We sell science kits to schools and families, and want a wooden toy car that a child builds and then runs on salt water.
It will be used indoors, on tables and smooth floors.

1. Salt water that the child mixes, with consumables from the kit, is the only source of energy. There is no battery. One fill takes at most 50 ml.
2. On a smooth, level table the filled car runs at 0.1 m/s or more.
3. It starts without a push, however its wheels happened to stop.
4. It covers at most 150 x 85 mm of table and weighs at most 100 g without water.
5. It takes a child's hand pressing down with 50 N near the middle, without breaking or staying bent.
6. Filled, it can be tilted 15 degrees any way without spilling or falling over.
7. A child of eight builds it with an adult at hand. The builder uses no glue and no soldering iron. Small hand tools may come in the kit. The wooden parts pack flat.
8. The child can see the liquid and the drive at work.
9. One simple action stops it. Used consumables are changed without tools.
10. It bears splashes of salt water that are wiped off after play.
11. We expect to sell 50,000 a year.

We cut, print and pack sheet goods ourselves and run small presses for plastics and metal. Regular suppliers cover turned, stamped, cast and wire parts, motors, electrical goods, textiles, foam and packaging.

## Design

**What a weak cell must move**

1. **One magnesium-air cell.** A magnesium plate and a carbon air plate in 10 % salt water give about 1.5 V unloaded. I reckon with 11 ohm in the cell and 0.5 ohm in the leads, both still to be tested. Even shorted, it gives only 1.5 / 11.5 = 0.13 A. An ordinary toy motor can ask that much just to idle, so it loses. I take a flat "solar" motor of the 300 type: 12 ohm, 8.5 mN m/A, idling at 12 mA.

2. **Starting sets the gearing.** The filled car weighs about 127 g, or 1.25 N. The wheels have notches 4 mm wide as a tread. A wheel standing in a notch must climb over an edge 2 mm ahead of its axle. With all four in a notch that asks 1.25 N x 2 mm = 2.5 mN m, plus about 1.1 for rolling and bearings: 3.6 mN m at the axle.
   - The standing motor takes 1.5 / 23.5 = 64 mA and gives (64 - 12) mA x 8.5 = 0.44 mN m.
   - One gear stage loses. The largest gear that clears the table under a 40 mm wheel has about 72 teeth of module 0.5. Against 12 teeth that is 6 to 1, and 0.44 x 6 x 0.9 = 2.4 mN m.
   - Two stages, 44/14 x 56/12 = 14.7 to 1 at 80 %, give 5.2 mN m.

3. **Speed follows.** At 32 mA the motor gets 1.13 V and turns at 840 rpm, so the axle turns at 57 rpm. On 40 mm wheels that is 0.12 m/s, with 2.0 mN m at the axle.

**A frame that also holds the water**

4. **The cup hangs in the frame.** Standing on the deck, its base would be 61.5 mm above the table. I sink it through the deck into notches in two upright side plates, which puts it 34 mm lower. The motor behind balances the cup in front.

5. **Side plates 20 mm apart inside.** At the deck's edges they would shorten the axles' overhang, but the cup would need a shelf. At 20 mm the 31 mm base rests on both plates, and the 12.3 mm motor fits between them. The price is a wheel load some 22 mm outside each bearing.

6. **Slotted 2.5 mm plywood, laser-cut.** Deck, two side plates, cross piece and wheels pack flat and need no glue. Slots are 2.4 mm wide and grip the sheet. The laser lets us reset that width for each batch of sheet, which a cutting die would not.

**A 50 N hand on 2 mm axles**

7. **Load path.** The hand presses over the cross piece, 11.75 mm behind the middle. The rear axle takes 50 x 56.75 / 90 = 31.5 N, or 15.8 N a wheel.
   - Axle: 15.8 N x 22.5 mm = 355 N mm; over a section of 0.785 mm³ that is about 450 MPa. Hard-drawn stainless spring wire stands more than twice that, and salt water too.
   - Bearing hole in the plywood: 15.8 / (2 x 2.5) = 3.2 MPa, so plain 2.25 mm holes serve.
   - Side plate under the cup notch, 15.5 mm high: 18.5 N x 36.75 mm / 2 = 340 N mm, or 3.4 MPa.

8. **Gears with room for a bending axle.** The second pair would mesh at 17.0 mm; I set it at 17.2. Play in the bearing lets the axle rise 0.125 mm, and the hand bows it by about 0.2 more, to roughly 16.9 mm. Tips meet roots at 16.8. Pinions are shifted by +0.3, which keeps even 12 teeth from being undercut; the wheels are shifted by -0.3.

9. **Gears outside the far plate, motor inside.** The drive is in view, and the motor's boss in a 6.1 mm pilot hole sets the first mesh. The motor sits up and forward of the countershaft, so a screwdriver passes the rear wheel to both its screws.

**Holding on to smooth wire**

10. **Plain rods and pressed plastics.** Shoulders would need turned shafts. Instead, PP collars and the acetal axle gear grip the wire with crush ribs, 0.1 mm tight. The axle gear's own hub serves as the rear axle's far collar. Hubs carry the car, so they have a plain 1.94 mm bore, 8 mm long. At its limits (±0.032, wire ±0.015) the fit is 0.013 to 0.107 mm tight. PP creeps, so the grip that the loosest hub keeps is still to be tested.

**The cell and its wires**

11. **Cup.** Clear PP, 56 mm high, filled to 44.5 mm above its underside: 39 ml. The surface stays 11.5 mm below the rim and 2.5 mm below the lower steel clip. About 3 ml too much would reach the steel, so a 0.12 mm step moulded round the outside marks the level.

12. **Wiring.** Two alligator clips, one for each plate, pinch its tab to the cup's wall. Their leads arch over the deck to a push terminal block. Thin leads loop behind the deck and run to the motor, red above the countershaft and black below it. Shorted, the cell gives 0.2 W, so there is no fuse.

**How each family is made**

- Plywood: laser-cut, with slots set to the measured sheet.
- Axles and countershaft: wire cut to length and chamfered 0.3 mm to enter the bores.
- Collars, hubs, gears and cup: injection moulded. At 50,000 to 250,000 a year each tool is well used. Bosses have 1 degree of draft, and gates stay off running faces.
- Bought: motor with its leads soldered on, terminal block, clips with leads, cell plates, screws, washers, nut.

**Building it**

1. Push the motor into its plate, fix it with two M2 screws on wave washers, and press the pinion home.
2. Slot both side plates into the cross piece.
3. Screw the terminal block to the deck; press the deck onto the four tabs.
4. Press one collar on each axle, 18.2 mm from its end, and push the axles through.
5. Press on the axle gear and the far front collar against a 0.6 mm card, then draw the card out. This leaves the end play.
6. Fit the countershaft, compound gear and last collar. The collars stand flush with the shaft's ends, which sets the gear's play.
7. Press on the hubs, add the wheels, drive their screws.
8. Seat the cup, pour up to its line, clip in the plates, and push the four leads into the block.

To change the motor, the frame must come apart: from its back to its shaft's end the motor is 22.3 mm long, and the plates stand 20 mm apart.

**Check against the brief**

1. Salt water only, 50 ml: met, 39 ml.
2. 0.1 m/s: 0.12 by calculation; to be tested with real cells. The carbon plate stands mostly under water, so output sags as the air in its pores is used. It must then be lifted out to air. A sag of 0.13 V already takes the car below 0.1 m/s, so the target is missed once the plate runs short of air. Before release, the carbon plate needs a dry back that lifts out with it and opens to the air more than 5 mm above the water, so that a 15 degree tilt does not flood it, and the car must be timed over a whole run on one fill. Still to be worked out are the seal round the carbon's wet edges and the clip's grip: the plate's shoulder stands only 1 mm above the water, so the back must rise more than 4 mm past it, where the clip now bites the tab. The model does not have this dry back yet. With one face less in the water the cell's resistance may rise, and 4 ohm more would cost the same 0.13 V at 32 mA.
3. Self-starting: 5.2 against 3.6 mN m by calculation; to be tested. The tread notches take most of that torque.
4. Footprint: met, about 134 mm over the lead loops and 73 mm over the wheel screws. Mass: 85 g estimated, to be weighed.
5. 50 N: met by the stresses above for axles, side plates (3.4 MPa, where plywood takes some 20) and hubs (6 MPa in the bores, where PP yields near 30). The deck's 8 MPa or so is safe only with its face grain across the car, as thin three-ply can break near 10 the other way; the model doesn't set the grain yet. A hand right over the rear axle would bind the gears while it presses.
6. 15 degrees: met. The water rises 19 x tan 15° = 5 mm of the 11.5 available. Even with all its weight at deck height the car would tip sideways only past 28 degrees. The tilt can wet the lower clip, so its plate needs a taller tab that lets the clip sit more than 5 mm above the water.
7. Building: no glue or soldering, and the wood packs flat. The tightest hub may need about 175 N on the pusher, an adult's job; to be tested.
8. Visible working: met, with a clear cup and open gears.
9. Stopping: met. Taking off one clip stops it, and plates change by hand.
10. Salt splashes: to be tested. Shafts and plastics suit; the plated clips and screws, the motor can and the plywood rely on the wiping. A cloth hardly reaches the motor between the plates, and the wood is bare: a splash guard and a lacquer must be added, and neither is in the model yet. The cup's fill line keeps the resting water off the clips only if the child heeds it.
11. 50,000 a year: moulding and buying in suit it. For the laser it isn't shown: about 2.4 m of cut a car makes 120 km a year, and the machine hours must be worked out before release. Slot grip is no larger than the laser's own tolerance, so each batch needs a trial fit.

design.py (build123d, millimetres) builds the pieces and their assembly, and ends with product, the parts list, where each made piece names the folder of its shop programs. Its other words: bodies: what moves as one, the first standing still; joins: how the copies of a body hold; joints: a tree, each at 0 in the pose drawn; stops: copies that meet at the end of a range; couples: gears, screws, belts and cables; rolls: how it runs on the floor; cables: drawn only; order: each copy with the way it comes from, and how far; show: about six seconds of the product at work; along: threaded on before the wire is fixed; prop: only held or worked on; carries: the load of its use; yearly: how many are made in a year; spec: the ratings, loads, sizes and flows of such a product; drives: what moves each axis; tolerances: datums, sizes and fits that matter, by piece.

FILE: design.py
"""Salt-water powered plywood car: a magnesium-air cell in an open cup drives the rear axle through two spur stages."""
from functools import cache
from math import acos, atan2, cos, degrees, hypot, pi, radians, sin, sqrt, tan

from build123d import *


# Plywood frame
PLY = 2.5  # as measured on each batch of sheet
SLOT_W = PLY - 0.1  # slots grip the sheet
LENGTH, DECK_W, DECK_R = 120, 70, 2
SIDE_H, SIDE_R, SIDE_GAP = 47, 5, 20
CLEARANCE = 12  # floor to the frame's lower edge
TAB_XS, TAB_L, SLOT_R = (-39.5, 48.5), 10, 0.5  # both sides alike
CROSS_X, CROSS_W, CROSS_R = -11.75, 38, 4
CROSS_H = SIDE_H / 2
HALVING = 12  # height at which the halved joints meet
CUP_X, CUP_HOLE = 21, 38.5
NOTCH_DEPTH, NOTCH_FLOOR = 31.5, 25.5
NOTCH_MOUTH = 33
SIDE_IN = SIDE_GAP / 2
SIDE_OUT = SIDE_IN + PLY
DECK_Z = CLEARANCE + SIDE_H
DECK_TOP = DECK_Z + PLY

# Running gear
WHEEL_D, WHEELBASE, TRACK = 40, 90, 70  # the track is taken over the wheels' outer faces
TREADS, TREAD_W, TREAD_DEPTH = 12, 4, 1.3
WHEEL_BORE, WHEEL_SCREW_PITCH = 2.2, 10
SHAFT_D, SHAFT_CHAMFER = 2, 0.3
BEARING_D = 2.25
PRESS_BORE, RIBS, FLUTE_D, FLUTE_DEPTH = 1.9, 6, 0.8, 0.2  # plastic bores, measured over their crush ribs
HUB_BORE = 1.94  # plain, so that the whole bore bears the wheel's load
HUB_BORE_BAND, AXLE_BAND = 0.032, 0.015  # each way, so that the widest hub still grips the thinnest wire
COUNTER_SEAT, COUNTER_L = 1.9, 42  # a collar flush with each end leaves the compound gear its end play
LEAD_IN, DRAFT, ROOT_R = 0.3, 1, 0.5
COLLAR_D, COLLAR_L, END_PLAY = 5, 4, 0.3
COLLAR_RELIEF = 0.5  # keeps the parting line and the gate behind the thrust face
HUB_D, HUB_T = 24, 1.8
HUB_L, SCREW_BOSS_L, HUB_BOSS_D, HUB_RIB_W = 8, 6, 4.6, 2
AXLE_Z = WHEEL_D / 2
REAR_X, FRONT_X = -WHEELBASE / 2, WHEELBASE / 2
COLLAR_Y = SIDE_OUT + END_PLAY
WHEEL_POSES = ((REAR_X, -1, 135), (REAR_X, 1, 90), (FRONT_X, -1, 90), (FRONT_X, 1, 90))  # axle, side, angle of the screws

# Washer-head tapping screws of the wheels, PWA 2.3
SCREW_D, SCREW_PITCH, SCREW_POINT, WHEEL_SCREW_L = 2.3, 0.8, 0.6, 8
WASHER_D, WASHER_T, HEAD_D, HEAD_H, HEAD_R = 4.8, 0.4, 3.8, 1.5, 0.9
RECESS_W, RECESS_DEPTH = 0.5, 1.1
SCREW_HOLE, PILOT_D = 2.6, 1.8

# M2 fasteners: ISO 7045 screws, DIN 137 wave washers, ISO 4032 nut
M2, M2_PITCH, M2_HOLE, M2_HEAD_D, M2_HEAD_H = 2, 0.4, 2.4, 4, 1.6
M2_WASHER_D, M2_WASHER_BORE, M2_WASHER_T, NUT_AF, NUT_H = 5, 2.2, 0.5, 4, 1.6
MOTOR_SCREW_L = 4  # goes 1 into the motor, which allows 1.5
BLOCK_SCREW_L = 12

# Spur gears, module 0.5
MODULE, PRESSURE_ANGLE, SHIFT, BACKLASH = 0.5, 20, 0.3, 0.15
DEDENDUM, TOOTH_ROOT = 1.4 * MODULE, 0.3 * MODULE
MOTOR_TEETH, BIG_TEETH, SMALL_TEETH = 14, 44, 12
AXLE_TEETH = 56
PINION_L, PINION_FLOOR = 5, 1.5  # the motor's shaft stops on the floor of the bore
THRUST_D, THRUST_L = 4.4, 2.8  # the compound gear's boss against the plate
BIG_T, RUNNING_BORE = 1.5, 2.15
AXLE_GEAR_T, AXLE_GEAR_L, GEAR_HUB_D = 2, 5.5, 5  # its hub is the rear axle's far collar
COMPOUND_L = COUNTER_L - 2 * (COLLAR_L + COLLAR_Y)
AXLE_RISE = 0.2  # room for the axle to rise in its bearings and to bow under a hand, toward the countershaft
COUNTER_Z = AXLE_Z + MODULE * (SMALL_TEETH + AXLE_TEETH) / 2 + AXLE_RISE
MOTOR_ANGLE = 3 * 360 / BIG_TEETH  # above the countershaft, so that a driver passes the wheel to both motor screws
MOTOR_CENTRES = MODULE * (MOTOR_TEETH + BIG_TEETH) / 2
MOTOR_X = REAR_X + MOTOR_CENTRES * cos(radians(MOTOR_ANGLE))
MOTOR_Z = COUNTER_Z + MOTOR_CENTRES * sin(radians(MOTOR_ANGLE))
OUTER_COLLAR_Y = COLLAR_Y + COMPOUND_L + END_PLAY
RATIO = BIG_TEETH / MOTOR_TEETH * AXLE_TEETH / SMALL_TEETH

# Flat can motor, type 300, with two M2 holes in its face
MOTOR_D, MOTOR_L, CAN_WALL = 24.4, 12.3, 0.5
END_ROOM, CAP_T = 2.5, 1.5  # from each end to the magnet, and the end cap
MOTOR_BOSS_D, MOTOR_BOSS_L, MOTOR_SHAFT_L = 6.2, 1.7, 10
MAGNET_BORE, ARMATURE_D, ARMATURE_L, COMMUTATOR_D = 18.5, 17.8, 4, 3
MOTOR_SCREW_PITCH, TAPPED_D, TAPPED_L = 16, 2.8, 1.2  # the threads lie in collars drawn from the can's sheet
FACE_HOLES, FACE_HOLE_D, SEAM = 6, 1.5, 0.2
MOTOR_HOLE = MOTOR_BOSS_D - 0.1  # the plywood grips the boss of the type 300 motor as its pilot
BUSH_PLAY, ROTOR_FLOAT = 0.04, 0.1
TAG_ANGLE, TAG_W, TAG_T, TAG_L = 50, 2, 0.4, 2.5

CELL_VOLTS, CELL_OHMS, LEAD_OHMS, RUN_AMPS = 1.5, 11, 0.5, 0.032
MOTOR_OHMS, MOTOR_NM_PER_A, IDLE_AMPS, GEAR_EFFICIENCY = 12, 0.0085, 0.012, 0.8
RUN_VOLTS = CELL_VOLTS - (CELL_OHMS + LEAD_OHMS) * RUN_AMPS
START_AMPS = CELL_VOLTS / (CELL_OHMS + LEAD_OHMS + MOTOR_OHMS)
AXLE_NM, AXLE_START_NM = ((amps - IDLE_AMPS) * MOTOR_NM_PER_A * RATIO * GEAR_EFFICIENCY for amps in (RUN_AMPS, START_AMPS))
AXLE_SPEED = degrees((RUN_VOLTS - MOTOR_OHMS * RUN_AMPS) / MOTOR_NM_PER_A) / RATIO

# Cell
CUP_H, CUP_BASE_D, CUP_TAPER, CUP_BASE_R = 56, 31, 5.5, 1.5
CUP_RIM_D, CUP_RIM_H, LIP_R = 44, 1.2, 0.6
CUP_WALL = 0.8
CUP_Z = DECK_Z - NOTCH_DEPTH
WATER_Z = 72  # 2.5 below the lower clip's nose, so that the steel stays dry
FILL_BAND = 2  # the fill line's step runs out into the taper within this height, below the clips
PLATE_W, PLATE_R = 16, 1
PLATE_H, PLATE_T = 18, 0.5
PLATE_TAB_W, PLATE_TAB_H = 7.5, 4.5
ANODE_Z, CATHODE_Z = 77, 73  # the plates' shoulders

# Alligator clips, 38 mm
JAW_T, JAW_W, NOSE_W = 0.35, 5, 3
JAW_NOSE, JAW_TAIL, JAW_BACK = 18, 19, 5  # each from the pivot
FANG, TOOTH, THROAT, TAIL_DEPTH = 1.8, 1.5, 1, 1.5
FANG_L, TOOTH_PITCH, THROAT_END = 0.9, 2, 9.5
EAR_R, PIN_D, COIL_D, JAW_PLAY = 3, 1.4, 3, 0.05
RIVET_HEAD_D, RIVET_BORE, BACK_HOLE_D, BACK_HOLE_Z = 2.6, 0.9, 1.2, 5
GRIP_W, GRIP_T, GRIP_L, GRIP_R, GRIP_OVER = 7, 4, 11, 1, 1.5
GRIP_END_W, GRIP_TAPER_L, GRIP_MOUTH = 6, 3, 3.5
GRIP_RIBS, GRIP_RIB_PITCH, GRIP_RIB_D = 5, 1.1, 0.5
RED_ANGLE, BLACK_ANGLE = -105, 101  # round the cup's rim
RED_Z, BLACK_Z = 74.5, 77.5  # the noses
RED_LEAN, BLACK_LEAN = 6, 8.5

# Two-pole push terminal block, type CH-2
BLOCK_X, BLOCK_L, BLOCK_W, BLOCK_H = -48, 20, 16, 8.5
POLE_Y, BLOCK_SEAT, BLOCK_WELL_D, BLOCK_R = 4.2, 7, 5, 0.6
PORT_W, PORT_Z, PORT_H = 2.8, 2, 4.6
LEVER_L, LEVER_W, LEVER_SUNK, LEVER_HIGH, LEVER_LOW, LEVER_R = 18.5, 5.6, 1.4, 3.6, 1.2, 1.8
LEVER_CORNER, POLE_GROOVE = 1.2, 1.2
LUG_L, LUG_OUT, LUG_H = 1.2, 0.5, 0.7
CONTACT_L, CONTACT_H, CONTACT_T = 14, 3.5, 0.4

CLIP_LEAD_D, MOTOR_LEAD_D = 1.7, 1
RED_ARCH = ((-35, -3, 71), (-36, -1, 80), (-42, -3, 97), (-43, -6, 116), (-42, -9, 134), (-39, -12, 150), (-33, -15, 159), (-27, -18, 162), (-20, -21, 160), (-12, -24, 151), (-3, -27, 140), (6, -29, 126))
BLUE_ARCH = ((-35, 4, 70), (-32, 5, 79), (-29, 7, 88), (-29, 10, 102), (-32, 13, 116), (-36, 16, 131), (-38, 19, 143), (-35, 22, 152), (-28, 25, 155), (-18, 28, 151), (-6, 30, 143), (7, 32, 129))
RED_LOOP = ((-61, -4, 64), (-63, -3, 57), (-62, -3, 48), (-58, -3, 42), (-53, -2, 42), (-48, -2, 45))  # past the side plate's edge
BLACK_LOOP = ((-61, 4, 64), (-65, 4, 51), (-68, 3, 40), (-68, 2, 32), (-63, -1, 27), (-57, -4, 28), (-48, -3, 26), (-41, -2, 24))  # past the side plate's edge

UP = (Align.CENTER, Align.CENTER, Align.MIN)
DOWN = (Align.CENTER, Align.CENTER, Align.MAX)
ON_EDGE = (Align.CENTER, Align.MIN)


def polar(radius, angle):
    return radius * cos(angle), radius * sin(angle)


def cup_radius(z):
    """Outside radius of the cup at height z above the floor."""
    return CUP_BASE_D / 2 + (z - CUP_Z) * tan(radians(CUP_TAPER))


# Plywood pieces, each flat on its own XY plane
@cache
def make_deck():
    with BuildPart() as deck:
        with BuildSketch():
            RectangleRounded(LENGTH, DECK_W, DECK_R)
            with Locations((CUP_X, 0)):
                Circle(CUP_HOLE / 2, mode=Mode.SUBTRACT)
            with Locations([(x, side * (SIDE_IN + PLY / 2)) for x in TAB_XS for side in (-1, 1)]):
                RectangleRounded(TAB_L + 2 * SLOT_R, SLOT_W, SLOT_R, mode=Mode.SUBTRACT)
            with Locations((BLOCK_X, 0)):
                Circle(M2_HOLE / 2, mode=Mode.SUBTRACT)  # for the terminal block's screw
        extrude(amount=PLY)
    return deck.part


@cache
def make_side_plate():
    with BuildPart() as plate:
        with BuildSketch() as outline:
            Rectangle(LENGTH, SIDE_H, align=ON_EDGE)
            fillet(outline.vertices().group_by(Axis.Y)[0], SIDE_R)
            with Locations([(x, SIDE_H) for x in TAB_XS]):
                Rectangle(TAB_L, PLY, align=ON_EDGE)
            chamfer(outline.vertices().group_by(Axis.Y)[-1], LEAD_IN)
            with Locations((CUP_X, SIDE_H - NOTCH_DEPTH)):
                Polygon((-NOTCH_FLOOR / 2, 0), (NOTCH_FLOOR / 2, 0), (NOTCH_MOUTH / 2, NOTCH_DEPTH), (-NOTCH_MOUTH / 2, NOTCH_DEPTH), align=None, mode=Mode.SUBTRACT)
            with Locations((CROSS_X, 0)):
                Rectangle(SLOT_W, HALVING, align=ON_EDGE, mode=Mode.SUBTRACT)
            chamfer([v for v in outline.vertices().group_by(Axis.Y)[0] if abs(v.X - CROSS_X) < PLY], LEAD_IN)
            with Locations([(x, AXLE_Z - CLEARANCE) for x in (REAR_X, FRONT_X)]):
                Circle(BEARING_D / 2, mode=Mode.SUBTRACT)
            with Locations((REAR_X, COUNTER_Z - CLEARANCE)):
                Circle(COUNTER_SEAT / 2, mode=Mode.SUBTRACT)
        extrude(amount=PLY)
    return plate.part


@cache
def make_motor_plate():
    with BuildPart() as plate:
        add(make_side_plate())
        with Locations((MOTOR_X, MOTOR_Z - CLEARANCE, PLY)):  # the pilot sets the first mesh; the screws only hold the motor on
            Hole(MOTOR_HOLE / 2)
            with PolarLocations(MOTOR_SCREW_PITCH / 2, 2, start_angle=MOTOR_ANGLE + 90):
                Hole(M2_HOLE / 2)
    return plate.part


@cache
def make_cross_piece():
    with BuildPart() as cross:
        with BuildSketch() as outline:
            Rectangle(CROSS_W, CROSS_H, align=ON_EDGE)
            fillet(outline.vertices().group_by(Axis.Y)[0], CROSS_R)
            with Locations([(side * (SIDE_IN + PLY / 2), HALVING) for side in (-1, 1)]):
                Rectangle(SLOT_W, CROSS_H, align=ON_EDGE, mode=Mode.SUBTRACT)
            chamfer(outline.vertices().group_by(Axis.Y)[-1].sort_by(Axis.X)[1:-1], LEAD_IN)
        extrude(amount=PLY)
    return cross.part


@cache
def make_wheel():
    with BuildPart() as wheel:
        with BuildSketch():
            Circle(WHEEL_D / 2)
            with PolarLocations(WHEEL_D / 2, TREADS, start_angle=180 / TREADS):
                Rectangle(2 * TREAD_DEPTH, TREAD_W, mode=Mode.SUBTRACT)
            Circle(WHEEL_BORE / 2, mode=Mode.SUBTRACT)
            with GridLocations(WHEEL_SCREW_PITCH, 0, 2, 1):
                Circle(SCREW_HOLE / 2, mode=Mode.SUBTRACT)
        extrude(amount=PLY)
    return wheel.part


# Shafts
def shaft(length):
    with BuildPart() as rod:
        Cylinder(SHAFT_D / 2, length, align=UP)
        chamfer(rod.edges().filter_by(GeomType.CIRCLE), SHAFT_CHAMFER)
    return rod.part


@cache
def make_axle():
    return shaft(TRACK)


@cache
def make_countershaft():
    return shaft(COUNTER_L)


# Mouldings
def bore(diameter, length, blind=False):
    """The room of a bore along Z, with a lead-in at each mouth; a blind one has its floor at z = 0."""
    r = diameter / 2
    foot = [(r, 0)] if blind else [(r + LEAD_IN, 0), (r, LEAD_IN)]
    with BuildPart() as room:
        with BuildSketch(Plane.XZ):
            Polygon((0, 0), *foot, (r, length - LEAD_IN), (r + LEAD_IN, length), (0, length), align=None)
        revolve(axis=Axis.Z)
    return room.part


def ribbed_bore(length, blind=False):
    """The room of a bore that grips a smooth shaft: its ribs crush, and the hub round them is hardly stretched."""
    with BuildPart() as room:
        add(bore(PRESS_BORE, length, blind))
        with PolarLocations(PRESS_BORE / 2 + FLUTE_DEPTH - FLUTE_D / 2, RIBS):
            Cylinder(FLUTE_D / 2, length, align=UP)
    return room.part


def toothed(teeth, shift, phase=0):
    """Outline of an involute spur gear, with a tooth on +X, or phase pitches past it."""
    angle, pitch_r = radians(PRESSURE_ANGLE), MODULE * teeth / 2
    base_r, tip_r, root_r = pitch_r * cos(angle), pitch_r + MODULE * (1 + shift), pitch_r - DEDENDUM + MODULE * shift
    thickness = MODULE * (pi / 2 + 2 * shift * tan(angle)) - BACKLASH / 2
    start_r = max(base_r, root_r + TOOTH_ROOT)
    radii = [start_r + (tip_r - start_r) * (k / 4) ** 1.5 for k in range(5)]
    rolls = [acos(base_r / r) for r in radii]
    flank = [(r, thickness / 2 / pitch_r + tan(angle) - angle - tan(roll) + roll) for r, roll in zip(radii, rolls)]
    pitch, foot, land = 2 * pi / teeth, flank[0][1], flank[-1][1]
    heel = foot + TOOTH_ROOT / root_r
    with BuildSketch() as outline:
        with BuildLine():
            for k in range(teeth):
                at = (k + phase) * pitch
                for side in (-1, 1):
                    Spline([polar(r, at + side * half) for r, half in flank])
                    Bezier(polar(start_r, at + side * foot), polar(root_r, at + side * foot), polar(root_r, at + side * heel))
                ThreePointArc(polar(tip_r, at - land), polar(tip_r, at), polar(tip_r, at + land))
                ThreePointArc(polar(root_r, at + heel), polar(root_r, at + pitch / 2), polar(root_r, at + pitch - heel))
        make_face()
    return outline.sketch


def rings(builder, z):
    """The circular edges of a piece about its axis at height z, the smallest first."""
    circles = builder.edges().filter_by(GeomType.CIRCLE)
    return ShapeList(e for e in circles if (e.arc_center - Vector(0, 0, z)).length < 0.001).sort_by(SortBy.RADIUS)


def boss(diameter, height):
    """A drafted boss on the XY plane."""
    with BuildPart() as cone:
        Cone(diameter / 2, diameter / 2 - height * tan(radians(DRAFT)), height, align=UP)
    return cone.part


@cache
def make_collar():
    with BuildPart() as collar:
        with Locations((0, 0, COLLAR_RELIEF)):
            add(boss(COLLAR_D, COLLAR_L - COLLAR_RELIEF))
        fillet(collar.edges().sort_by(Axis.Z)[-1], LEAD_IN)
        Cone(COLLAR_D / 2 - COLLAR_RELIEF, COLLAR_D / 2, COLLAR_RELIEF, align=UP)
        add(ribbed_bore(COLLAR_L), mode=Mode.SUBTRACT)
    return collar.part


@cache
def make_hub():
    with BuildPart() as hub:
        add(boss(HUB_D, HUB_T))
        add(boss(HUB_BOSS_D, HUB_L))  # bosses of the axle and the screws
        with GridLocations(WHEEL_SCREW_PITCH, 0, 2, 1):
            add(boss(HUB_BOSS_D, SCREW_BOSS_L))
        with BuildSketch():
            Rectangle(WHEEL_SCREW_PITCH, HUB_RIB_W)
        extrude(amount=SCREW_BOSS_L, taper=DRAFT)
        fillet(hub.faces().filter_by(Plane.XY).sort_by(Axis.Z)[1].inner_wires()[0].edges(), ROOT_R)
        add(bore(HUB_BORE, HUB_L), mode=Mode.SUBTRACT)
        with GridLocations(WHEEL_SCREW_PITCH, 0, 2, 1):
            add(bore(PILOT_D, SCREW_BOSS_L), mode=Mode.SUBTRACT)
    return hub.part


# Gears, each with its flat outer face at z = 0 and +Z toward the motor plate
@cache
def make_motor_pinion():
    with BuildPart() as pinion:
        extrude(toothed(MOTOR_TEETH, SHIFT, 0.5), PINION_L, dir=(0, 0, 1))
        with Locations((0, 0, PINION_FLOOR)):
            add(ribbed_bore(PINION_L - PINION_FLOOR, blind=True), mode=Mode.SUBTRACT)
    return pinion.part


@cache
def make_compound_gear():
    """The small pinion lies toward the plate, so that the axle gear stands near its bearing."""
    with BuildPart() as gear:
        extrude(toothed(BIG_TEETH, -SHIFT), BIG_T, dir=(0, 0, 1))
        extrude(toothed(SMALL_TEETH, SHIFT, 0.5), COMPOUND_L - THRUST_L, dir=(0, 0, 1))
        with Locations((0, 0, COMPOUND_L - THRUST_L)):
            add(boss(THRUST_D, THRUST_L))
        add(bore(RUNNING_BORE, COMPOUND_L), mode=Mode.SUBTRACT)
    return gear.part


@cache
def make_axle_gear():
    with BuildPart() as gear:
        extrude(toothed(AXLE_TEETH, -SHIFT), AXLE_GEAR_T, dir=(0, 0, 1))
        add(boss(GEAR_HUB_D, AXLE_GEAR_L))
        fillet(rings(gear, AXLE_GEAR_T)[0], ROOT_R)
        chamfer(rings(gear, AXLE_GEAR_L)[0], LEAD_IN)
        add(ribbed_bore(AXLE_GEAR_L), mode=Mode.SUBTRACT)
    return gear.part


def beaker(inset, height):
    """The cup's tapered body up to height, or with inset the room inside it."""
    taper = radians(CUP_TAPER)
    low, high = (cup_radius(CUP_Z + z) - inset / cos(taper) for z in (inset, height))
    with BuildPart() as body:
        with Locations((0, 0, inset)):
            Cone(low, high, height - inset, align=UP)
        fillet(body.edges().sort_by(Axis.Z)[0], CUP_BASE_R - inset)
    return body.part


@cache
def make_cup():
    with BuildPart() as cup:
        add(beaker(0, CUP_H))
        with Locations((0, 0, CUP_H)):
            add(boss(CUP_RIM_D, CUP_RIM_H), rotation=(180, 0, 0))
        with Locations((0, 0, WATER_Z + 2 * FILL_BAND - CUP_Z)):  # the fill line, a step without undercut
            add(boss(2 * cup_radius(WATER_Z + FILL_BAND), 2 * FILL_BAND), rotation=(180, 0, 0))
        add(beaker(CUP_WALL, CUP_H), mode=Mode.SUBTRACT)
        fillet([rings(cup, CUP_H - CUP_RIM_H)[-1], rings(cup, CUP_H)[0]], LIP_R)
        fillet(rings(cup, CUP_H - CUP_RIM_H)[0], LIP_R / 2)
    return cup.part


# Bought parts
@cache
def make_electrode():
    """Magnesium or carbon plate; the origin lies in the middle of its shoulder line."""
    with BuildPart() as plate:
        with BuildSketch() as outline:
            Rectangle(PLATE_W, PLATE_H, align=(Align.CENTER, Align.MAX))
            with Locations((-PLATE_W / 2, 0)):
                Rectangle(PLATE_TAB_W, PLATE_TAB_H, align=Align.MIN)
            fillet(outline.vertices(), PLATE_R)
        extrude(amount=PLATE_T / 2, both=True)
    return plate.part


def plate_place(side, z):
    """A plate with its shoulder at height z leans on the cup's wall with both edges."""
    high, low = (sqrt((cup_radius(h) - CUP_WALL / cos(radians(CUP_TAPER))) ** 2 - (PLATE_W / 2) ** 2) for h in (z, z - PLATE_H))
    return Pos(CUP_X, side * (high - PLATE_T / 2), z) * Rot(90 - side * degrees(atan2(high - low, PLATE_H)), 0, 0)


@cache
def make_salt_water():
    with BuildPart() as water:
        add(beaker(CUP_WALL, WATER_Z - CUP_Z))
        with Locations([Pos(-CUP_X, 0, -CUP_Z) * plate_place(*at) for at in ((1, ANODE_Z), (-1, CATHODE_Z))]):
            with Locations((0, -PLATE_H, 0)):
                Box(PLATE_W, 2 * PLATE_H, PLATE_T, align=(Align.CENTER, Align.MIN, Align.CENTER), mode=Mode.SUBTRACT)
    return water.part


def jaw(width):
    """A clip's channel about its pivot: the back toward +X, the nose toward -Z."""
    teeth = [(FANG, 0), (THROAT, FANG_L), *[(depth, (k + step) * TOOTH_PITCH) for k in (1, 2) for depth, step in ((TOOTH, 0), (THROAT, 0.5))], (THROAT, THROAT_END)]
    flank = [(JAW_BACK - depth, along - JAW_NOSE) for depth, along in teeth]
    with BuildPart() as channel:
        with BuildSketch(Plane.XZ):
            Polygon((JAW_BACK, -JAW_NOSE), (JAW_BACK, JAW_TAIL), (JAW_BACK - TAIL_DEPTH, JAW_TAIL), (JAW_BACK - TAIL_DEPTH, JAW_TAIL - GRIP_L), (0, EAR_R), (0, -2 * EAR_R), *flank[::-1], align=None)
            Circle(EAR_R)
        extrude(amount=width / 2, both=True)
        for inset, mode in ((0, Mode.INTERSECT), (JAW_T, Mode.SUBTRACT)):
            nose, half, z = NOSE_W / 2 - inset, width / 2 - inset, NOSE_W / 2 - JAW_NOSE
            with BuildSketch(Plane.YZ.offset(JAW_BACK - inset)):
                with BuildLine():
                    Polyline((nose, z), (half, -2 * EAR_R), (half, JAW_TAIL + 1), (-half, JAW_TAIL + 1), (-half, -2 * EAR_R), (-nose, z))
                    ThreePointArc((-nose, z), (0, z - nose), (nose, z))
                make_face()
            extrude(amount=2 * JAW_BACK, dir=(-1, 0, 0), mode=mode)
    return channel.part


@cache
def make_clip_jaw():
    """The outer jaw, with the hollow rivet of the pivot and the coil of the spring."""
    with BuildPart() as outer:
        add(jaw(JAW_W))
        Cylinder(PIN_D / 2, JAW_W, rotation=(90, 0, 0))
        with GridLocations(0, JAW_W + JAW_T, 1, 2):
            Cylinder(RIVET_HEAD_D / 2, JAW_T, rotation=(90, 0, 0))
        Cylinder(COIL_D / 2, JAW_W - 6 * JAW_T, rotation=(90, 0, 0))
        Cylinder(RIVET_BORE / 2, 2 * JAW_W, rotation=(90, 0, 0), mode=Mode.SUBTRACT)
    return outer.part


@cache
def make_clip_lever():
    """The inner jaw, which swings between the ears of the outer one."""
    with BuildPart() as inner:
        add(jaw(JAW_W - 2 * (JAW_T + JAW_PLAY)))
        Cylinder((PIN_D + JAW_PLAY) / 2, JAW_W, rotation=(90, 0, 0), mode=Mode.SUBTRACT)
        with Locations((JAW_BACK, 0, BACK_HOLE_Z)):
            Cylinder(BACK_HOLE_D / 2, 4 * JAW_T, rotation=(0, 90, 0), mode=Mode.SUBTRACT)
    return inner.part


@cache
def make_grip():
    """The sleeve on a jaw's tail, in the jaw's coordinates: ribbed on its back, and narrower at its end."""
    middle, top, room = JAW_BACK - GRIP_T / 2 + GRIP_R, JAW_TAIL + GRIP_OVER, GRIP_T - 2 * GRIP_R + JAW_T
    with BuildPart() as grip:
        for z, width in ((top - GRIP_L, GRIP_W), (top - GRIP_TAPER_L, GRIP_W), (top, GRIP_END_W)):
            with BuildSketch(Plane.XY.offset(z)):
                with Locations((middle, 0)):
                    RectangleRounded(GRIP_T, width, GRIP_R)
        loft(ruled=True)
        fillet(grip.edges().group_by(Axis.Z)[-1], GRIP_R / 2)
        with Locations((middle + GRIP_T / 2, 0, top - GRIP_L)):
            with GridLocations(0, GRIP_RIB_PITCH, 1, GRIP_RIBS):
                Cylinder(GRIP_RIB_D / 2, GRIP_L - GRIP_TAPER_L / 2, align=UP)
        with Locations((JAW_BACK - room / 2, 0, 0)):
            Box(room, JAW_W, JAW_TAIL, align=UP, mode=Mode.SUBTRACT)
            Box(room, GRIP_MOUTH, top, align=UP, mode=Mode.SUBTRACT)
    return grip.part


def clip_places(angle, z, lean, plate):
    """Outer and inner jaw of a clip that stands on the cup's wall and bites wall and plate."""
    nose = Pos(CUP_X, 0, z) * Rot(0, 0, angle) * Pos(cup_radius(z), 0, 0) * Rot(0, lean, 0)
    seen = Plane(plate.inverse() * nose)
    bite = (abs(seen.origin.Z) + PLATE_T / 2) / abs(seen.x_dir.Z)
    arm = hypot(JAW_NOSE, JAW_BACK - FANG)
    half = degrees(acos(bite / 2 / arm) - atan2(JAW_NOSE, JAW_BACK - FANG))
    pivot = nose * Pos(-bite / 2, 0, sqrt(arm ** 2 - (bite / 2) ** 2))
    return pivot * Rot(0, half, 0), pivot * Rot(0, -half, 0) * Rot(0, 0, 180)


def lever_lugs():
    """The lugs that keep a push bar in its pocket."""
    with BuildPart() as lugs:
        with GridLocations(2 * LEVER_L / 3, 0, 2, 1):
            Box(LUG_L, LEVER_W + 2 * LUG_OUT, LUG_H, align=UP)
    return lugs.part


@cache
def make_terminal_block():
    with BuildPart() as block:
        Box(BLOCK_L, BLOCK_W, BLOCK_H, align=UP)
        fillet(block.edges().filter_by(Axis.Z) + block.edges().group_by(Axis.Z)[-1], BLOCK_R)
        with GridLocations(0, 2 * POLE_Y, 1, 2):
            with Locations((0, 0, PORT_Z)):
                Box(BLOCK_L, PORT_W, PORT_H, align=UP, mode=Mode.SUBTRACT)
            with Locations((0, 0, BLOCK_H)):
                Box(LEVER_L, LEVER_W, LEVER_SUNK, align=DOWN, mode=Mode.SUBTRACT)
                with GridLocations(LEVER_L / 3, LEVER_W, 2, 2):  # notches of the levers' pivots
                    Box(LUG_L, 2 * LUG_OUT, LEVER_SUNK, align=DOWN, mode=Mode.SUBTRACT)
            with Locations((0, 0, BLOCK_H - LEVER_SUNK)):
                add(lever_lugs(), mode=Mode.SUBTRACT)
        with Locations((0, 0, BLOCK_H)):
            CounterBoreHole(M2_HOLE / 2, BLOCK_WELL_D / 2, BLOCK_H - BLOCK_SEAT)
        with GridLocations(BLOCK_L, 0, 2, 1):  # a groove parts the poles at each end
            Box(2 * POLE_GROOVE, POLE_GROOVE, BLOCK_H, align=UP, mode=Mode.SUBTRACT)
    return block.part


@cache
def make_terminal_lever():
    """A pole's push bar: high at both ends, where a finger frees the wire."""
    end = LEVER_L / 2
    with BuildPart() as lever:
        with BuildSketch(Plane.XZ):
            with BuildLine():
                Polyline((-end, LEVER_HIGH - LEVER_R), (-end, -LEVER_SUNK), (end, -LEVER_SUNK), (end, LEVER_HIGH - LEVER_R))
                for side in (-1, 1):
                    Spline((side * end, LEVER_HIGH - LEVER_R), (side * (end - LEVER_R), LEVER_HIGH), (0, LEVER_LOW), tangents=((0, 1), (-side, 0), (-side, 0)))
            make_face()
        extrude(amount=LEVER_W / 2, both=True)
        fillet(lever.edges().filter_by(Plane.XZ).filter_by(lambda e: e.center().Z > -LEVER_SUNK / 2), LEVER_CORNER)
        with Locations((0, 0, -LEVER_SUNK)):
            add(lever_lugs())
        with Locations((0, -POLE_Y, 0)):
            Cylinder(BLOCK_WELL_D / 2, 3 * LEVER_HIGH, mode=Mode.SUBTRACT)
    return lever.part


@cache
def make_terminal_contact():
    with BuildPart() as contact:
        Box(CONTACT_L, PORT_W, CONTACT_H, align=UP)
        with Locations((0, 0, CONTACT_T)):
            Box(CONTACT_L - 2 * CONTACT_T, PORT_W, CONTACT_H, align=UP, mode=Mode.SUBTRACT)
    return contact.part


def tag_place(side):
    """Where a solder tag leaves the rim of the motor's end cap, pointing along its own X."""
    return Rot(0, 0, 180 - side * TAG_ANGLE) * Pos(MOTOR_D / 2, 0, CAP_T / 2 - MOTOR_L)


@cache
def make_motor_can():
    """Can, ring magnet, bushes and end cap; the shaft points along +Z from the face at z = 0."""
    with BuildPart() as can:
        Cylinder(MOTOR_D / 2, MOTOR_L, align=DOWN)
        fillet(can.edges().sort_by(Axis.Z)[-1], CAN_WALL)
        Cylinder(MOTOR_BOSS_D / 2, MOTOR_BOSS_L, align=UP)
        chamfer(can.edges().sort_by(Axis.Z)[-1], LEAD_IN)
        with Locations((0, 0, -CAN_WALL)):
            Cylinder(MOTOR_D / 2 - CAN_WALL, END_ROOM - CAN_WALL, align=DOWN, mode=Mode.SUBTRACT)
            Cylinder(MAGNET_BORE / 2, MOTOR_L - CAN_WALL - END_ROOM, align=DOWN, mode=Mode.SUBTRACT)
        Cylinder(MOTOR_BOSS_D / 2 - CAN_WALL, END_ROOM, align=DOWN)  # the front bush
        with BuildSketch(Plane.XY.offset(-MOTOR_L)):  # the seam round the end cap
            Circle(MOTOR_D / 2 - CAN_WALL)
            Circle(MOTOR_D / 2 - CAN_WALL - SEAM, mode=Mode.SUBTRACT)
        extrude(amount=SEAM, mode=Mode.SUBTRACT)
        with PolarLocations(MOTOR_SCREW_PITCH / 2, FACE_HOLES, start_angle=90):
            Cylinder(FACE_HOLE_D / 2, CAN_WALL, align=DOWN, mode=Mode.SUBTRACT)
        with Locations((0, 0, CAN_WALL - MOTOR_L)):
            Cylinder((SHAFT_D + BUSH_PLAY) / 2, 2 * MOTOR_L, align=UP, mode=Mode.SUBTRACT)
        with GridLocations(0, MOTOR_SCREW_PITCH, 1, 2):
            Cylinder(TAPPED_D / 2, TAPPED_L, align=DOWN)
            Cylinder(M2 / 2, TAPPED_L, align=DOWN, mode=Mode.SUBTRACT)
        with Locations([tag_place(side) for side in (-1, 1)]):
            Box(2 * TAG_L, TAG_W, TAG_T)
    return can.part


@cache
def make_motor_rotor():
    """Shaft, three-pole wound armature and commutator."""
    back = MOTOR_L - CAN_WALL - ROTOR_FLOAT
    with BuildPart() as rotor:
        with Locations((0, 0, -back)):
            add(shaft(back + MOTOR_SHAFT_L))
        with BuildSketch(Plane.XY.offset(-END_ROOM - ROTOR_FLOAT)):
            Circle(ARMATURE_D / 2)
            with PolarLocations(ARMATURE_D / 2, 3):
                SlotOverall(ARMATURE_D - 2 * COMMUTATOR_D, COMMUTATOR_D, mode=Mode.SUBTRACT)
        extrude(amount=-ARMATURE_L)
        with Locations((0, 0, -END_ROOM - ROTOR_FLOAT)):
            Cylinder(COMMUTATOR_D / 2, MOTOR_L - 2 * (END_ROOM + ROTOR_FLOAT), align=DOWN)
    return rotor.part


def screw(diameter, length, point, head_d, head_h):
    """A cross-recessed pan-head screw."""
    floor = head_h - RECESS_DEPTH
    with BuildPart() as body:
        Cylinder(head_d / 2, head_h, align=UP)
        fillet(body.edges().sort_by(Axis.Z)[-1], HEAD_R)
        Cylinder(diameter / 2, length, align=DOWN)
        chamfer(body.edges().sort_by(Axis.Z)[0], point)
        for plane in (Plane.XZ, Plane.YZ):
            with BuildSketch(plane):
                Polygon((-diameter / 2, head_h), (-RECESS_W, floor), (RECESS_W, floor), (diameter / 2, head_h), align=None)
            extrude(amount=RECESS_W / 2, both=True, mode=Mode.SUBTRACT)
    return body.part


@cache
def make_wheel_screw():
    with BuildPart() as body:
        add(screw(SCREW_D, WHEEL_SCREW_L, SCREW_POINT, HEAD_D, HEAD_H))
        Cylinder(WASHER_D / 2, WASHER_T, align=UP)
    return body.part


@cache
def make_block_screw():
    return screw(M2, BLOCK_SCREW_L, LEAD_IN, M2_HEAD_D, M2_HEAD_H)


@cache
def make_motor_screw():
    return screw(M2, MOTOR_SCREW_L, LEAD_IN, M2_HEAD_D, M2_HEAD_H)


@cache
def make_wave_washer():
    with BuildPart() as washer:
        Cylinder(M2_WASHER_D / 2, M2_WASHER_T, align=UP)
        Hole(M2_WASHER_BORE / 2)
    return washer.part


@cache
def make_block_nut():
    with BuildPart() as nut:
        with BuildSketch():
            RegularPolygon(NUT_AF / 2, 6, major_radius=False)
            Circle(M2 / 2, mode=Mode.SUBTRACT)
        extrude(amount=NUT_H)
    return nut.part


# Places
def across(x, y, z, way=1):
    """A piece whose own Z runs across the car, toward +y or -y."""
    return Pos(x, y, z) * Rot(-90 * way, 0, 0)

WHEELS = [Pos(x, side * TRACK / 2, AXLE_Z) * Rot(0, -turn, 0) * Rot(90 * side, 0, 0) for x, side, turn in WHEEL_POSES]
ANODE, CATHODE = plate_place(1, ANODE_Z), plate_place(-1, CATHODE_Z)
RED_JAW, RED_LEVER = clip_places(RED_ANGLE, RED_Z, RED_LEAN, CATHODE)
BLACK_JAW, BLACK_LEVER = clip_places(BLACK_ANGLE, BLACK_Z, BLACK_LEAN, ANODE)
BLOCK = Pos(BLOCK_X, 0, DECK_TOP)
MOTOR = across(MOTOR_X, SIDE_IN, MOTOR_Z) * Rot(0, 0, -MOTOR_ANGLE)
MOTOR_SCREWS = [MOTOR * Pos(0, side * MOTOR_SCREW_PITCH / 2, PLY) for side in (-1, 1)]

if __name__ == "__main__":
    assembly = Compound(children=[
        Pos(0, 0, DECK_Z) * make_deck(),  # Deck-1
        across(0, -SIDE_IN, CLEARANCE, -1) * make_side_plate(),  # Side plate-1
        across(0, SIDE_OUT, CLEARANCE, -1) * make_motor_plate(),  # Motor plate-1
        Pos(CROSS_X - PLY / 2, 0, CLEARANCE) * Plane.YZ.location * make_cross_piece(),  # Cross piece-1
        *[across(x, -TRACK / 2, AXLE_Z) * make_axle() for x in (REAR_X, FRONT_X)],  # Axle
        across(REAR_X, -SIDE_OUT - COLLAR_L, COUNTER_Z) * make_countershaft(),  # Countershaft-1
        *[across(x, side * COLLAR_Y, AXLE_Z, side) * make_collar() for x, side in ((REAR_X, -1), (FRONT_X, -1), (FRONT_X, 1))],  # Collar
        across(REAR_X, -SIDE_OUT, COUNTER_Z, -1) * make_collar(),  # Collar-4
        across(REAR_X, OUTER_COLLAR_Y, COUNTER_Z) * make_collar(),  # Collar-5
        *[place * make_wheel() for place in WHEELS],  # Wheel
        *[place * Pos(0, 0, PLY) * make_hub() for place in WHEELS],  # Hub
        *[place * Pos(side * WHEEL_SCREW_PITCH / 2, 0, 0) * Rot(180, 0, 0) * make_wheel_screw() for place in WHEELS for side in (-1, 1)],  # Wheel screw
        MOTOR * make_motor_can(),  # Motor can-1
        MOTOR * make_motor_rotor(),  # Motor rotor-1
        *[place * make_wave_washer() for place in MOTOR_SCREWS],  # Wave washer
        *[place * Pos(0, 0, M2_WASHER_T) * make_motor_screw() for place in MOTOR_SCREWS],  # Motor screw
        MOTOR * Pos(0, 0, MOTOR_SHAFT_L + PINION_FLOOR) * Rot(180, 0, 0) * make_motor_pinion(),  # Motor pinion-1
        across(REAR_X, COLLAR_Y + COMPOUND_L, COUNTER_Z, -1) * make_compound_gear(),  # Compound gear-1
        across(REAR_X, COLLAR_Y + AXLE_GEAR_L, AXLE_Z, -1) * make_axle_gear(),  # Axle gear-1
        BLOCK * make_terminal_block(),  # Terminal block-1
        *[BLOCK * Rot(0, 0, turn) * Pos(0, POLE_Y, BLOCK_H) * make_terminal_lever() for turn in (180, 0)],  # Terminal lever
        *[BLOCK * Pos(0, side * POLE_Y, PORT_Z) * make_terminal_contact() for side in (-1, 1)],  # Terminal contact
        BLOCK * Pos(0, 0, BLOCK_SEAT) * make_block_screw(),  # Block screw-1
        BLOCK * Pos(0, 0, -PLY - M2_WASHER_T) * make_wave_washer(),  # Wave washer-3
        BLOCK * Pos(0, 0, -PLY - M2_WASHER_T - NUT_H) * make_block_nut(),  # Block nut-1
        Pos(CUP_X, 0, CUP_Z) * make_cup(),  # Cup-1
        Pos(CUP_X, 0, CUP_Z) * make_salt_water(),  # Salt water-1
        ANODE * make_electrode(),  # Magnesium plate-1
        CATHODE * make_electrode(),  # Carbon plate-1
        *[place * make_clip_jaw() for place in (RED_JAW, BLACK_JAW)],  # Clip jaw
        *[place * make_clip_lever() for place in (RED_LEVER, BLACK_LEVER)],  # Clip lever
        *[place * make_grip() for place in (RED_JAW, RED_LEVER)],  # Red grip
        *[place * make_grip() for place in (BLACK_JAW, BLACK_LEVER)],  # Black grip
    ])


def point(place, *at):
    return list((place * Pos(*at)).position)


def way(place, *toward):
    return list((place * Pos(*toward)).position - place.position)


def lead(diameter, finish, *stations):
    """A lead through points of the frame; at each it follows the arc through its neighbours."""
    chords = [Vector(*b) - Vector(*a) for a, b in zip(stations, stations[1:])]
    ways = [(a / a.dot(a) + b / b.dot(b)).normalized() for a, b in zip(chords, chords[1:])]
    first, last = (chord * (2 * chord.dot(beside) / chord.dot(chord)) - beside for chord, beside in ((chords[0], ways[0]), (chords[-1], ways[-1])))
    return {"d": diameter, "finish": finish, "through": [["frame", list(at), list(along)] for at, along in zip(stations, [first, *ways, last])]}


def terminal(end, pole):
    """A lead's end on the block's spring, and its way out through the port: the stiff clip leads rise, the motor leads lie level."""
    inside = PORT_Z + CLIP_LEAD_D / 2 if end > 0 else PORT_Z + PORT_H / 2
    return point(BLOCK, end * CONTACT_L / 2, pole * POLE_Y, inside), point(BLOCK, end * BLOCK_L / 2, pole * POLE_Y, PORT_Z + PORT_H / 2)


def tail(place):
    """A lead's way into a grip, and its end in the jaw's tail."""
    return [point(place, JAW_BACK - JAW_T - CLIP_LEAD_D / 2, 0, JAW_TAIL + z) for z in (GRIP_OVER, -GRIP_L / 3)]


def tag(side):
    """A lead's end on one of the motor's solder tags."""
    return point(MOTOR * tag_place(side), TAG_L - TAG_W / 2, 0, -TAG_T / 2)


def shaft_steps(rod, collar, length):
    """A shaft takes its near collar, and goes through both side plates."""
    return [{"group": f"{rod} with collar", "steps": [{"put": [rod]}, {"put": [collar], "from": NEAR, "travel": 30}]},
            {"put": [f"@{rod} with collar"], "from": NEAR, "travel": length}]


def wheel_steps(n):
    """Wheel n pushes its hub on until the flat pusher stops on the axle's end; centred by the axle, it then takes its screws."""
    out = [0, WHEEL_POSES[n - 1][1], 0]
    return [{"put": parts, "from": out, "travel": 15} for parts in ([f"Hub-{n}"], [f"Wheel-{n}"], [f"Wheel screw-{2 * n - 1}", f"Wheel screw-{2 * n}"])]


def clip_step(parts, angle, swing):
    """A clip goes over the rim beside its plate, and along the wall onto the tab."""
    wall = Rot(0, 0, angle + swing) * Rot(0, CUP_TAPER, 0)
    bead = CUP_RIM_D / 2 - cup_radius(CUP_Z + CUP_H - CUP_RIM_H)
    return {"put": parts, "turn": {"at": [CUP_X, 0, 0], "axis": [0, 0, 1], "angle": swing}, "path": [way(wall, bead, 0, 0), way(wall, 0, 0, 20)]}


def clip_joint(name, lever, n, outer, inner):
    """A clip opens from its bite until its grips meet."""
    splay = Vector(way(outer, 0, 0, 1)).get_angle(Vector(way(inner, 0, 0, 1)))
    opens = splay + 2 * degrees(atan2(JAW_BACK - GRIP_T + GRIP_R, JAW_TAIL + GRIP_OVER - GRIP_R / 2))
    return {"name": name, "type": "hinge", "on": "frame", "moves": lever, "at": point(outer, 0, 0, 0), "axis": way(outer, 0, 1, 0), "range": [0, round(opens, 1)], "holds_by": [f"Clip lever-{n}", f"Clip jaw-{n}"]}


def axle_set(n):
    ends = (2 * n - 1, 2 * n)
    return [f"Axle-{n}", *[f"{name}-{k}" for name in ("Hub", "Wheel") for k in ends], *[f"Wheel screw-{2 * k - j}" for k in ends for j in (1, 0)]]


MOTOR_UNIT = f"low-current solar DC motor RF-300, {MOTOR_OHMS} ohm, 0.5 to 3 V, shaft {SHAFT_D} x {MOTOR_SHAFT_L}"
BLOCK_UNIT = "push terminal block CH-2, two poles, 250 V 10 A"
CLIP_UNIT = "alligator clip 38 mm with spring and grips, 3 A"
RED_CLIP = clip_joint("red clip", "red lever", 1, RED_JAW, RED_LEVER)
BLACK_CLIP = clip_joint("black clip", "black lever", 2, BLACK_JAW, BLACK_LEVER)
SHOW_SECONDS = 6
NEAR, FAR, ABOVE, BELOW = [0, -1, 0], [0, 1, 0], [0, 0, 1], [0, 0, -1]

product = {
    "name": "Salt-water powered plywood car",
    "yearly": 50000,
    "pieces": {
        "Deck": {"folder": "deck", "material": "plywood", "finish": "plywood"},
        "Side plate": {"folder": "side_plate", "material": "plywood", "finish": "plywood"},
        "Motor plate": {"folder": "motor_plate", "material": "plywood", "finish": "plywood"},
        "Cross piece": {"folder": "cross_piece", "material": "plywood", "finish": "plywood"},
        "Wheel": {"folder": "wheel", "material": "plywood", "finish": "plywood"},
        "Axle": {"folder": "axle", "material": "stainless spring steel 301", "finish": "stainless steel"},
        "Countershaft": {"folder": "countershaft", "material": "stainless spring steel 301", "finish": "stainless steel"},
        "Collar": {"folder": "collar", "material": "PP", "finish": "#ff5a1e plastic"},
        "Hub": {"folder": "hub", "material": "PP", "finish": "#ece6da plastic"},
        "Motor pinion": {"folder": "motor_pinion", "material": "acetal (POM)", "finish": "white plastic"},
        "Compound gear": {"folder": "compound_gear", "material": "acetal (POM)", "finish": "white plastic"},
        "Axle gear": {"folder": "axle_gear", "material": "acetal (POM)", "finish": "white plastic"},
        "Cup": {"folder": "cup", "material": "PP", "finish": "clear"},
        "Motor can": {"bought": MOTOR_UNIT, "finish": "zinc steel", "material": "steel", "grams": 15,
                      "threads": [{"male": False, "d": M2, "pitch": M2_PITCH, "from": [0, y, 0], "to": [0, y, -TAPPED_L]} for y in (-MOTOR_SCREW_PITCH / 2, MOTOR_SCREW_PITCH / 2)]},
        "Motor rotor": {"bought": MOTOR_UNIT, "finish": "steel", "material": "steel", "grams": 6},
        "Motor screw": {"bought": f"ISO7045 M{M2}x{MOTOR_SCREW_L}"},
        "Wheel screw": {"bought": "washer-head tapping screw PWA 2.3 x 8", "finish": "zinc steel", "material": "steel", "grams": 0.3,
                        "threads": [{"male": True, "d": SCREW_D, "pitch": -SCREW_PITCH, "from": [0, 0, 0], "to": [0, 0, -WHEEL_SCREW_L]}]},
        "Block screw": {"bought": f"ISO7045 M{M2}x{BLOCK_SCREW_L}"},
        "Wave washer": {"bought": f"DIN137 M{M2}"},
        "Block nut": {"bought": f"ISO4032 M{M2}"},
        "Terminal block": {"bought": BLOCK_UNIT, "finish": "white plastic", "material": "PP", "grams": 1.8},
        "Terminal lever": {"bought": BLOCK_UNIT, "finish": "white plastic", "material": "PP", "grams": 0.35},
        "Terminal contact": {"bought": BLOCK_UNIT, "finish": "steel", "material": "spring steel", "grams": 0.18},
        "Magnesium plate": {"bought": "magnesium anode plate 16 x 22.5 x 0.5 for a 1.5 V salt-water cell", "finish": "#a39e94 metal", "material": "magnesium", "grams": 0.3},
        "Carbon plate": {"bought": "carbon air cathode plate 16 x 22.5 x 0.5 for a 1.5 V salt-water cell", "finish": "#2b2a28 graphite", "material": "carbon on nickel mesh", "grams": 0.3},
        "Salt water": {"bought": "salt water, 10 % table salt", "finish": "clear", "material": "water", "grams": 42, "prop": True},
        "Clip jaw": {"bought": CLIP_UNIT, "finish": "nickel", "material": "steel", "grams": 1.1},
        "Clip lever": {"bought": CLIP_UNIT, "finish": "nickel", "material": "steel", "grams": 0.8},
        "Red grip": {"bought": CLIP_UNIT, "finish": "#e0201e plastic", "material": "PVC", "grams": 0.25},
        "Black grip": {"bought": CLIP_UNIT, "finish": "black plastic", "material": "PVC", "grams": 0.25},
    },
    "bodies": {
        "frame": ["Deck-1"],
        "rear axle": [*axle_set(1), "Collar-1", "Axle gear-1"],
        "front axle": [*axle_set(2), "Collar-2", "Collar-3"],
        "compound gear": ["Compound gear-1"],
        "rotor": ["Motor rotor-1", "Motor pinion-1"],
        "red lever": ["Clip lever-1", "Red grip-2"],
        "black lever": ["Clip lever-2", "Black grip-2"],
    },
    "joins": [
        *[[plate, other, "press"] for plate in ("Side plate-1", "Motor plate-1") for other in ("Deck-1", "Cross piece-1", "Countershaft-1")],
        *[[f"Hub-{n}", f"Axle-{(n + 1) // 2}", "press"] for n in (1, 2, 3, 4)],
        *[[f"Collar-{n}", rod, "press"] for n, rod in enumerate(("Axle-1", "Axle-2", "Axle-2", "Countershaft-1", "Countershaft-1"), 1)],
        ["Axle gear-1", "Axle-1", "press"], ["Motor pinion-1", "Motor rotor-1", "press"], ["Motor can-1", "Motor plate-1", "press"],
        ["Cup-1", "Side plate-1", "rests"], ["Cup-1", "Motor plate-1", "rests"], ["Salt water-1", "Cup-1", "rests"],
        # The sprung lever bites the plate and the outer jaw the cup's wall; both joins are listed on the outer jaw
        ["Clip jaw-1", "Carbon plate-1", "clamp"], ["Clip jaw-1", "Cup-1", "clamp"],
        ["Clip jaw-2", "Magnesium plate-1", "clamp"], ["Clip jaw-2", "Cup-1", "clamp"],
    ],
    "joints": [
        {"name": "rear axle", "type": "hinge", "on": "frame", "moves": "rear axle", "at": [REAR_X, 0, AXLE_Z], "axis": FAR},
        {"name": "front axle", "type": "hinge", "on": "frame", "moves": "front axle", "at": [FRONT_X, 0, AXLE_Z], "axis": FAR},
        {"name": "compound gear", "type": "hinge", "on": "frame", "moves": "compound gear", "at": [REAR_X, COLLAR_Y + COMPOUND_L / 2, COUNTER_Z], "axis": FAR},
        {"name": "rotor", "type": "hinge", "on": "frame", "moves": "rotor", "at": [MOTOR_X, SIDE_IN, MOTOR_Z], "axis": FAR},
        RED_CLIP,
        BLACK_CLIP,
    ],
    "stops": [
        {"joint": "red clip", "at": 0, "between": ["Clip lever-1", "Carbon plate-1"]},
        {"joint": "red clip", "at": RED_CLIP["range"][1], "between": ["Red grip-2", "Red grip-1"]},
        {"joint": "black clip", "at": 0, "between": ["Clip lever-2", "Magnesium plate-1"]},
        {"joint": "black clip", "at": BLACK_CLIP["range"][1], "between": ["Black grip-2", "Black grip-1"]},
    ],
    "couples": [
        {"follows": "compound gear", "drive": "rear axle", "ratio": -AXLE_TEETH / SMALL_TEETH, "between": ["Compound gear-1", "Axle gear-1"]},
        {"follows": "rotor", "drive": "compound gear", "ratio": -BIG_TEETH / MOTOR_TEETH, "between": ["Motor pinion-1", "Compound gear-1"]},
    ],
    "drives": [{"joint": "rear axle", "by": ["Motor can-1", "Motor rotor-1"], "rated": AXLE_NM, "peak": AXLE_START_NM, "speed": AXLE_SPEED, "brake": False}],
    "rolls": {"along": [1, 0, 0], "wheels": [["rear axle", "Wheel-1"], ["rear axle", "Wheel-2"], ["front axle", "Wheel-3"], ["front axle", "Wheel-4"]], "driven_by": "rear axle"},
    # One rail: the magnesium-air cell, 1.5 V unloaded, 1.1 V at 32 mA; the standing motor takes 64 mA at 0.77 V. Shorted, the cell gives 0.2 W, so it has no fuse.
    # Plus: carbon plate, red clip, red lead, near pole of the block, thin red lead, motor.
    # Minus: motor, thin black lead, far pole of the block, blue lead, black clip, magnesium plate.
    # The motor is the only load and has no driver; lifting out a plate stops it.
    "cables": [
        lead(CLIP_LEAD_D, "#ee3038 plastic", *terminal(1, -1), *RED_ARCH, *tail(RED_JAW)),
        lead(CLIP_LEAD_D, "#24409a plastic", *terminal(1, 1), *BLUE_ARCH, *tail(BLACK_JAW)),
        lead(MOTOR_LEAD_D, "#d02830 plastic", *terminal(-1, -1), *RED_LOOP, tag(-1)),
        lead(MOTOR_LEAD_D, "black plastic", *terminal(-1, 1), *BLACK_LOOP, tag(1)),
    ],
    "order": [
        {"put": ["Cross piece-1"]},
        {"group": "motor side", "steps": [
            {"put": ["Motor can-1", "Motor rotor-1"]},
            {"put": ["Motor plate-1"], "from": FAR, "travel": 15},
            {"put": ["Wave washer-1", "Wave washer-2"], "from": FAR, "travel": 10},
            {"put": ["Motor screw-1", "Motor screw-2"], "from": FAR, "travel": 10},  # until the washers lie flat
            {"put": ["Motor pinion-1"], "from": FAR, "travel": 10}]},  # pressed home, with the motor's back on the bench
        {"put": ["@motor side"], "from": ABOVE, "travel": 30},
        {"put": ["Side plate-1"], "from": ABOVE, "travel": 30},
        {"group": "deck", "steps": [
            {"put": ["Deck-1"]},
            {"put": ["Terminal block-1", "Terminal lever-1", "Terminal lever-2", "Terminal contact-1", "Terminal contact-2"], "from": ABOVE, "travel": 10},
            {"put": ["Block screw-1"], "from": ABOVE, "travel": 20},
            {"put": ["Wave washer-3"], "from": BELOW, "travel": 8},
            {"put": ["Block nut-1"], "from": BELOW, "travel": 8}]},
        {"put": ["@deck"], "from": ABOVE, "travel": 10},
        # Each axle takes its near collar off the car, from a blind pusher 18.2 deep, and goes in until the collar meets the plate
        *[step for n in (1, 2) for step in shaft_steps(f"Axle-{n}", f"Collar-{n}", TRACK)],
        # The axle gear and the far collar are pressed home on a slotted 0.6 card feeler, which is then drawn out and leaves the end play
        {"put": ["Axle gear-1", "Collar-3"], "from": FAR, "travel": 30},
        # A flat pusher sets each collar of the countershaft flush, and stops on the shaft's end
        *shaft_steps("Countershaft-1", "Collar-4", COUNTER_L),
        {"put": ["Compound gear-1"], "from": FAR, "travel": 30},
        {"put": ["Collar-5"], "from": FAR, "travel": 20},
        *[step for n in (1, 2, 3, 4) for step in wheel_steps(n)],
        {"put": ["Cup-1"], "from": ABOVE, "travel": 40},
        {"put": ["Salt water-1"], "from": ABOVE, "travel": 60},  # it is poured in
        {"put": ["Carbon plate-1"], "from": way(CATHODE, 0, 1, 0), "travel": 35},
        {"put": ["Magnesium plate-1"], "from": way(ANODE, 0, 1, 0), "travel": 35},
        clip_step(["Clip jaw-1", "Clip lever-1", "Red grip-1", "Red grip-2"], RED_ANGLE, -25),
        clip_step(["Clip jaw-2", "Clip lever-2", "Black grip-1", "Black grip-2"], BLACK_ANGLE, 25),
    ],
    "show": [
        {"move": {"rear axle": round(SHOW_SECONDS * AXLE_SPEED)}, "seconds": SHOW_SECONDS, "steady": True},
    ],
    "carries": [{"on": ["Cup-1"], "newtons": 0.45}],
    "tolerances": {
        "Hub": {"features": [{"at": [0, 0, HUB_L / 2], "size": [-HUB_BORE_BAND, HUB_BORE_BAND]}]},
        "Axle": {"features": [{"at": [SHAFT_D / 2, 0, TRACK / 2], "size": [-AXLE_BAND, AXLE_BAND]}]},
    },
    "spec": {"size": [WHEELBASE + WHEEL_D, None, None], "grams": 85, "volts": round(RUN_VOLTS, 1), "watts": round(RUN_VOLTS * RUN_AMPS, 2),
             "loads": [{"on": "Deck-1", "newtons": 50, "way": BELOW, "at": [CROSS_X, 0, DECK_TOP]}]},  # a child's hand
}
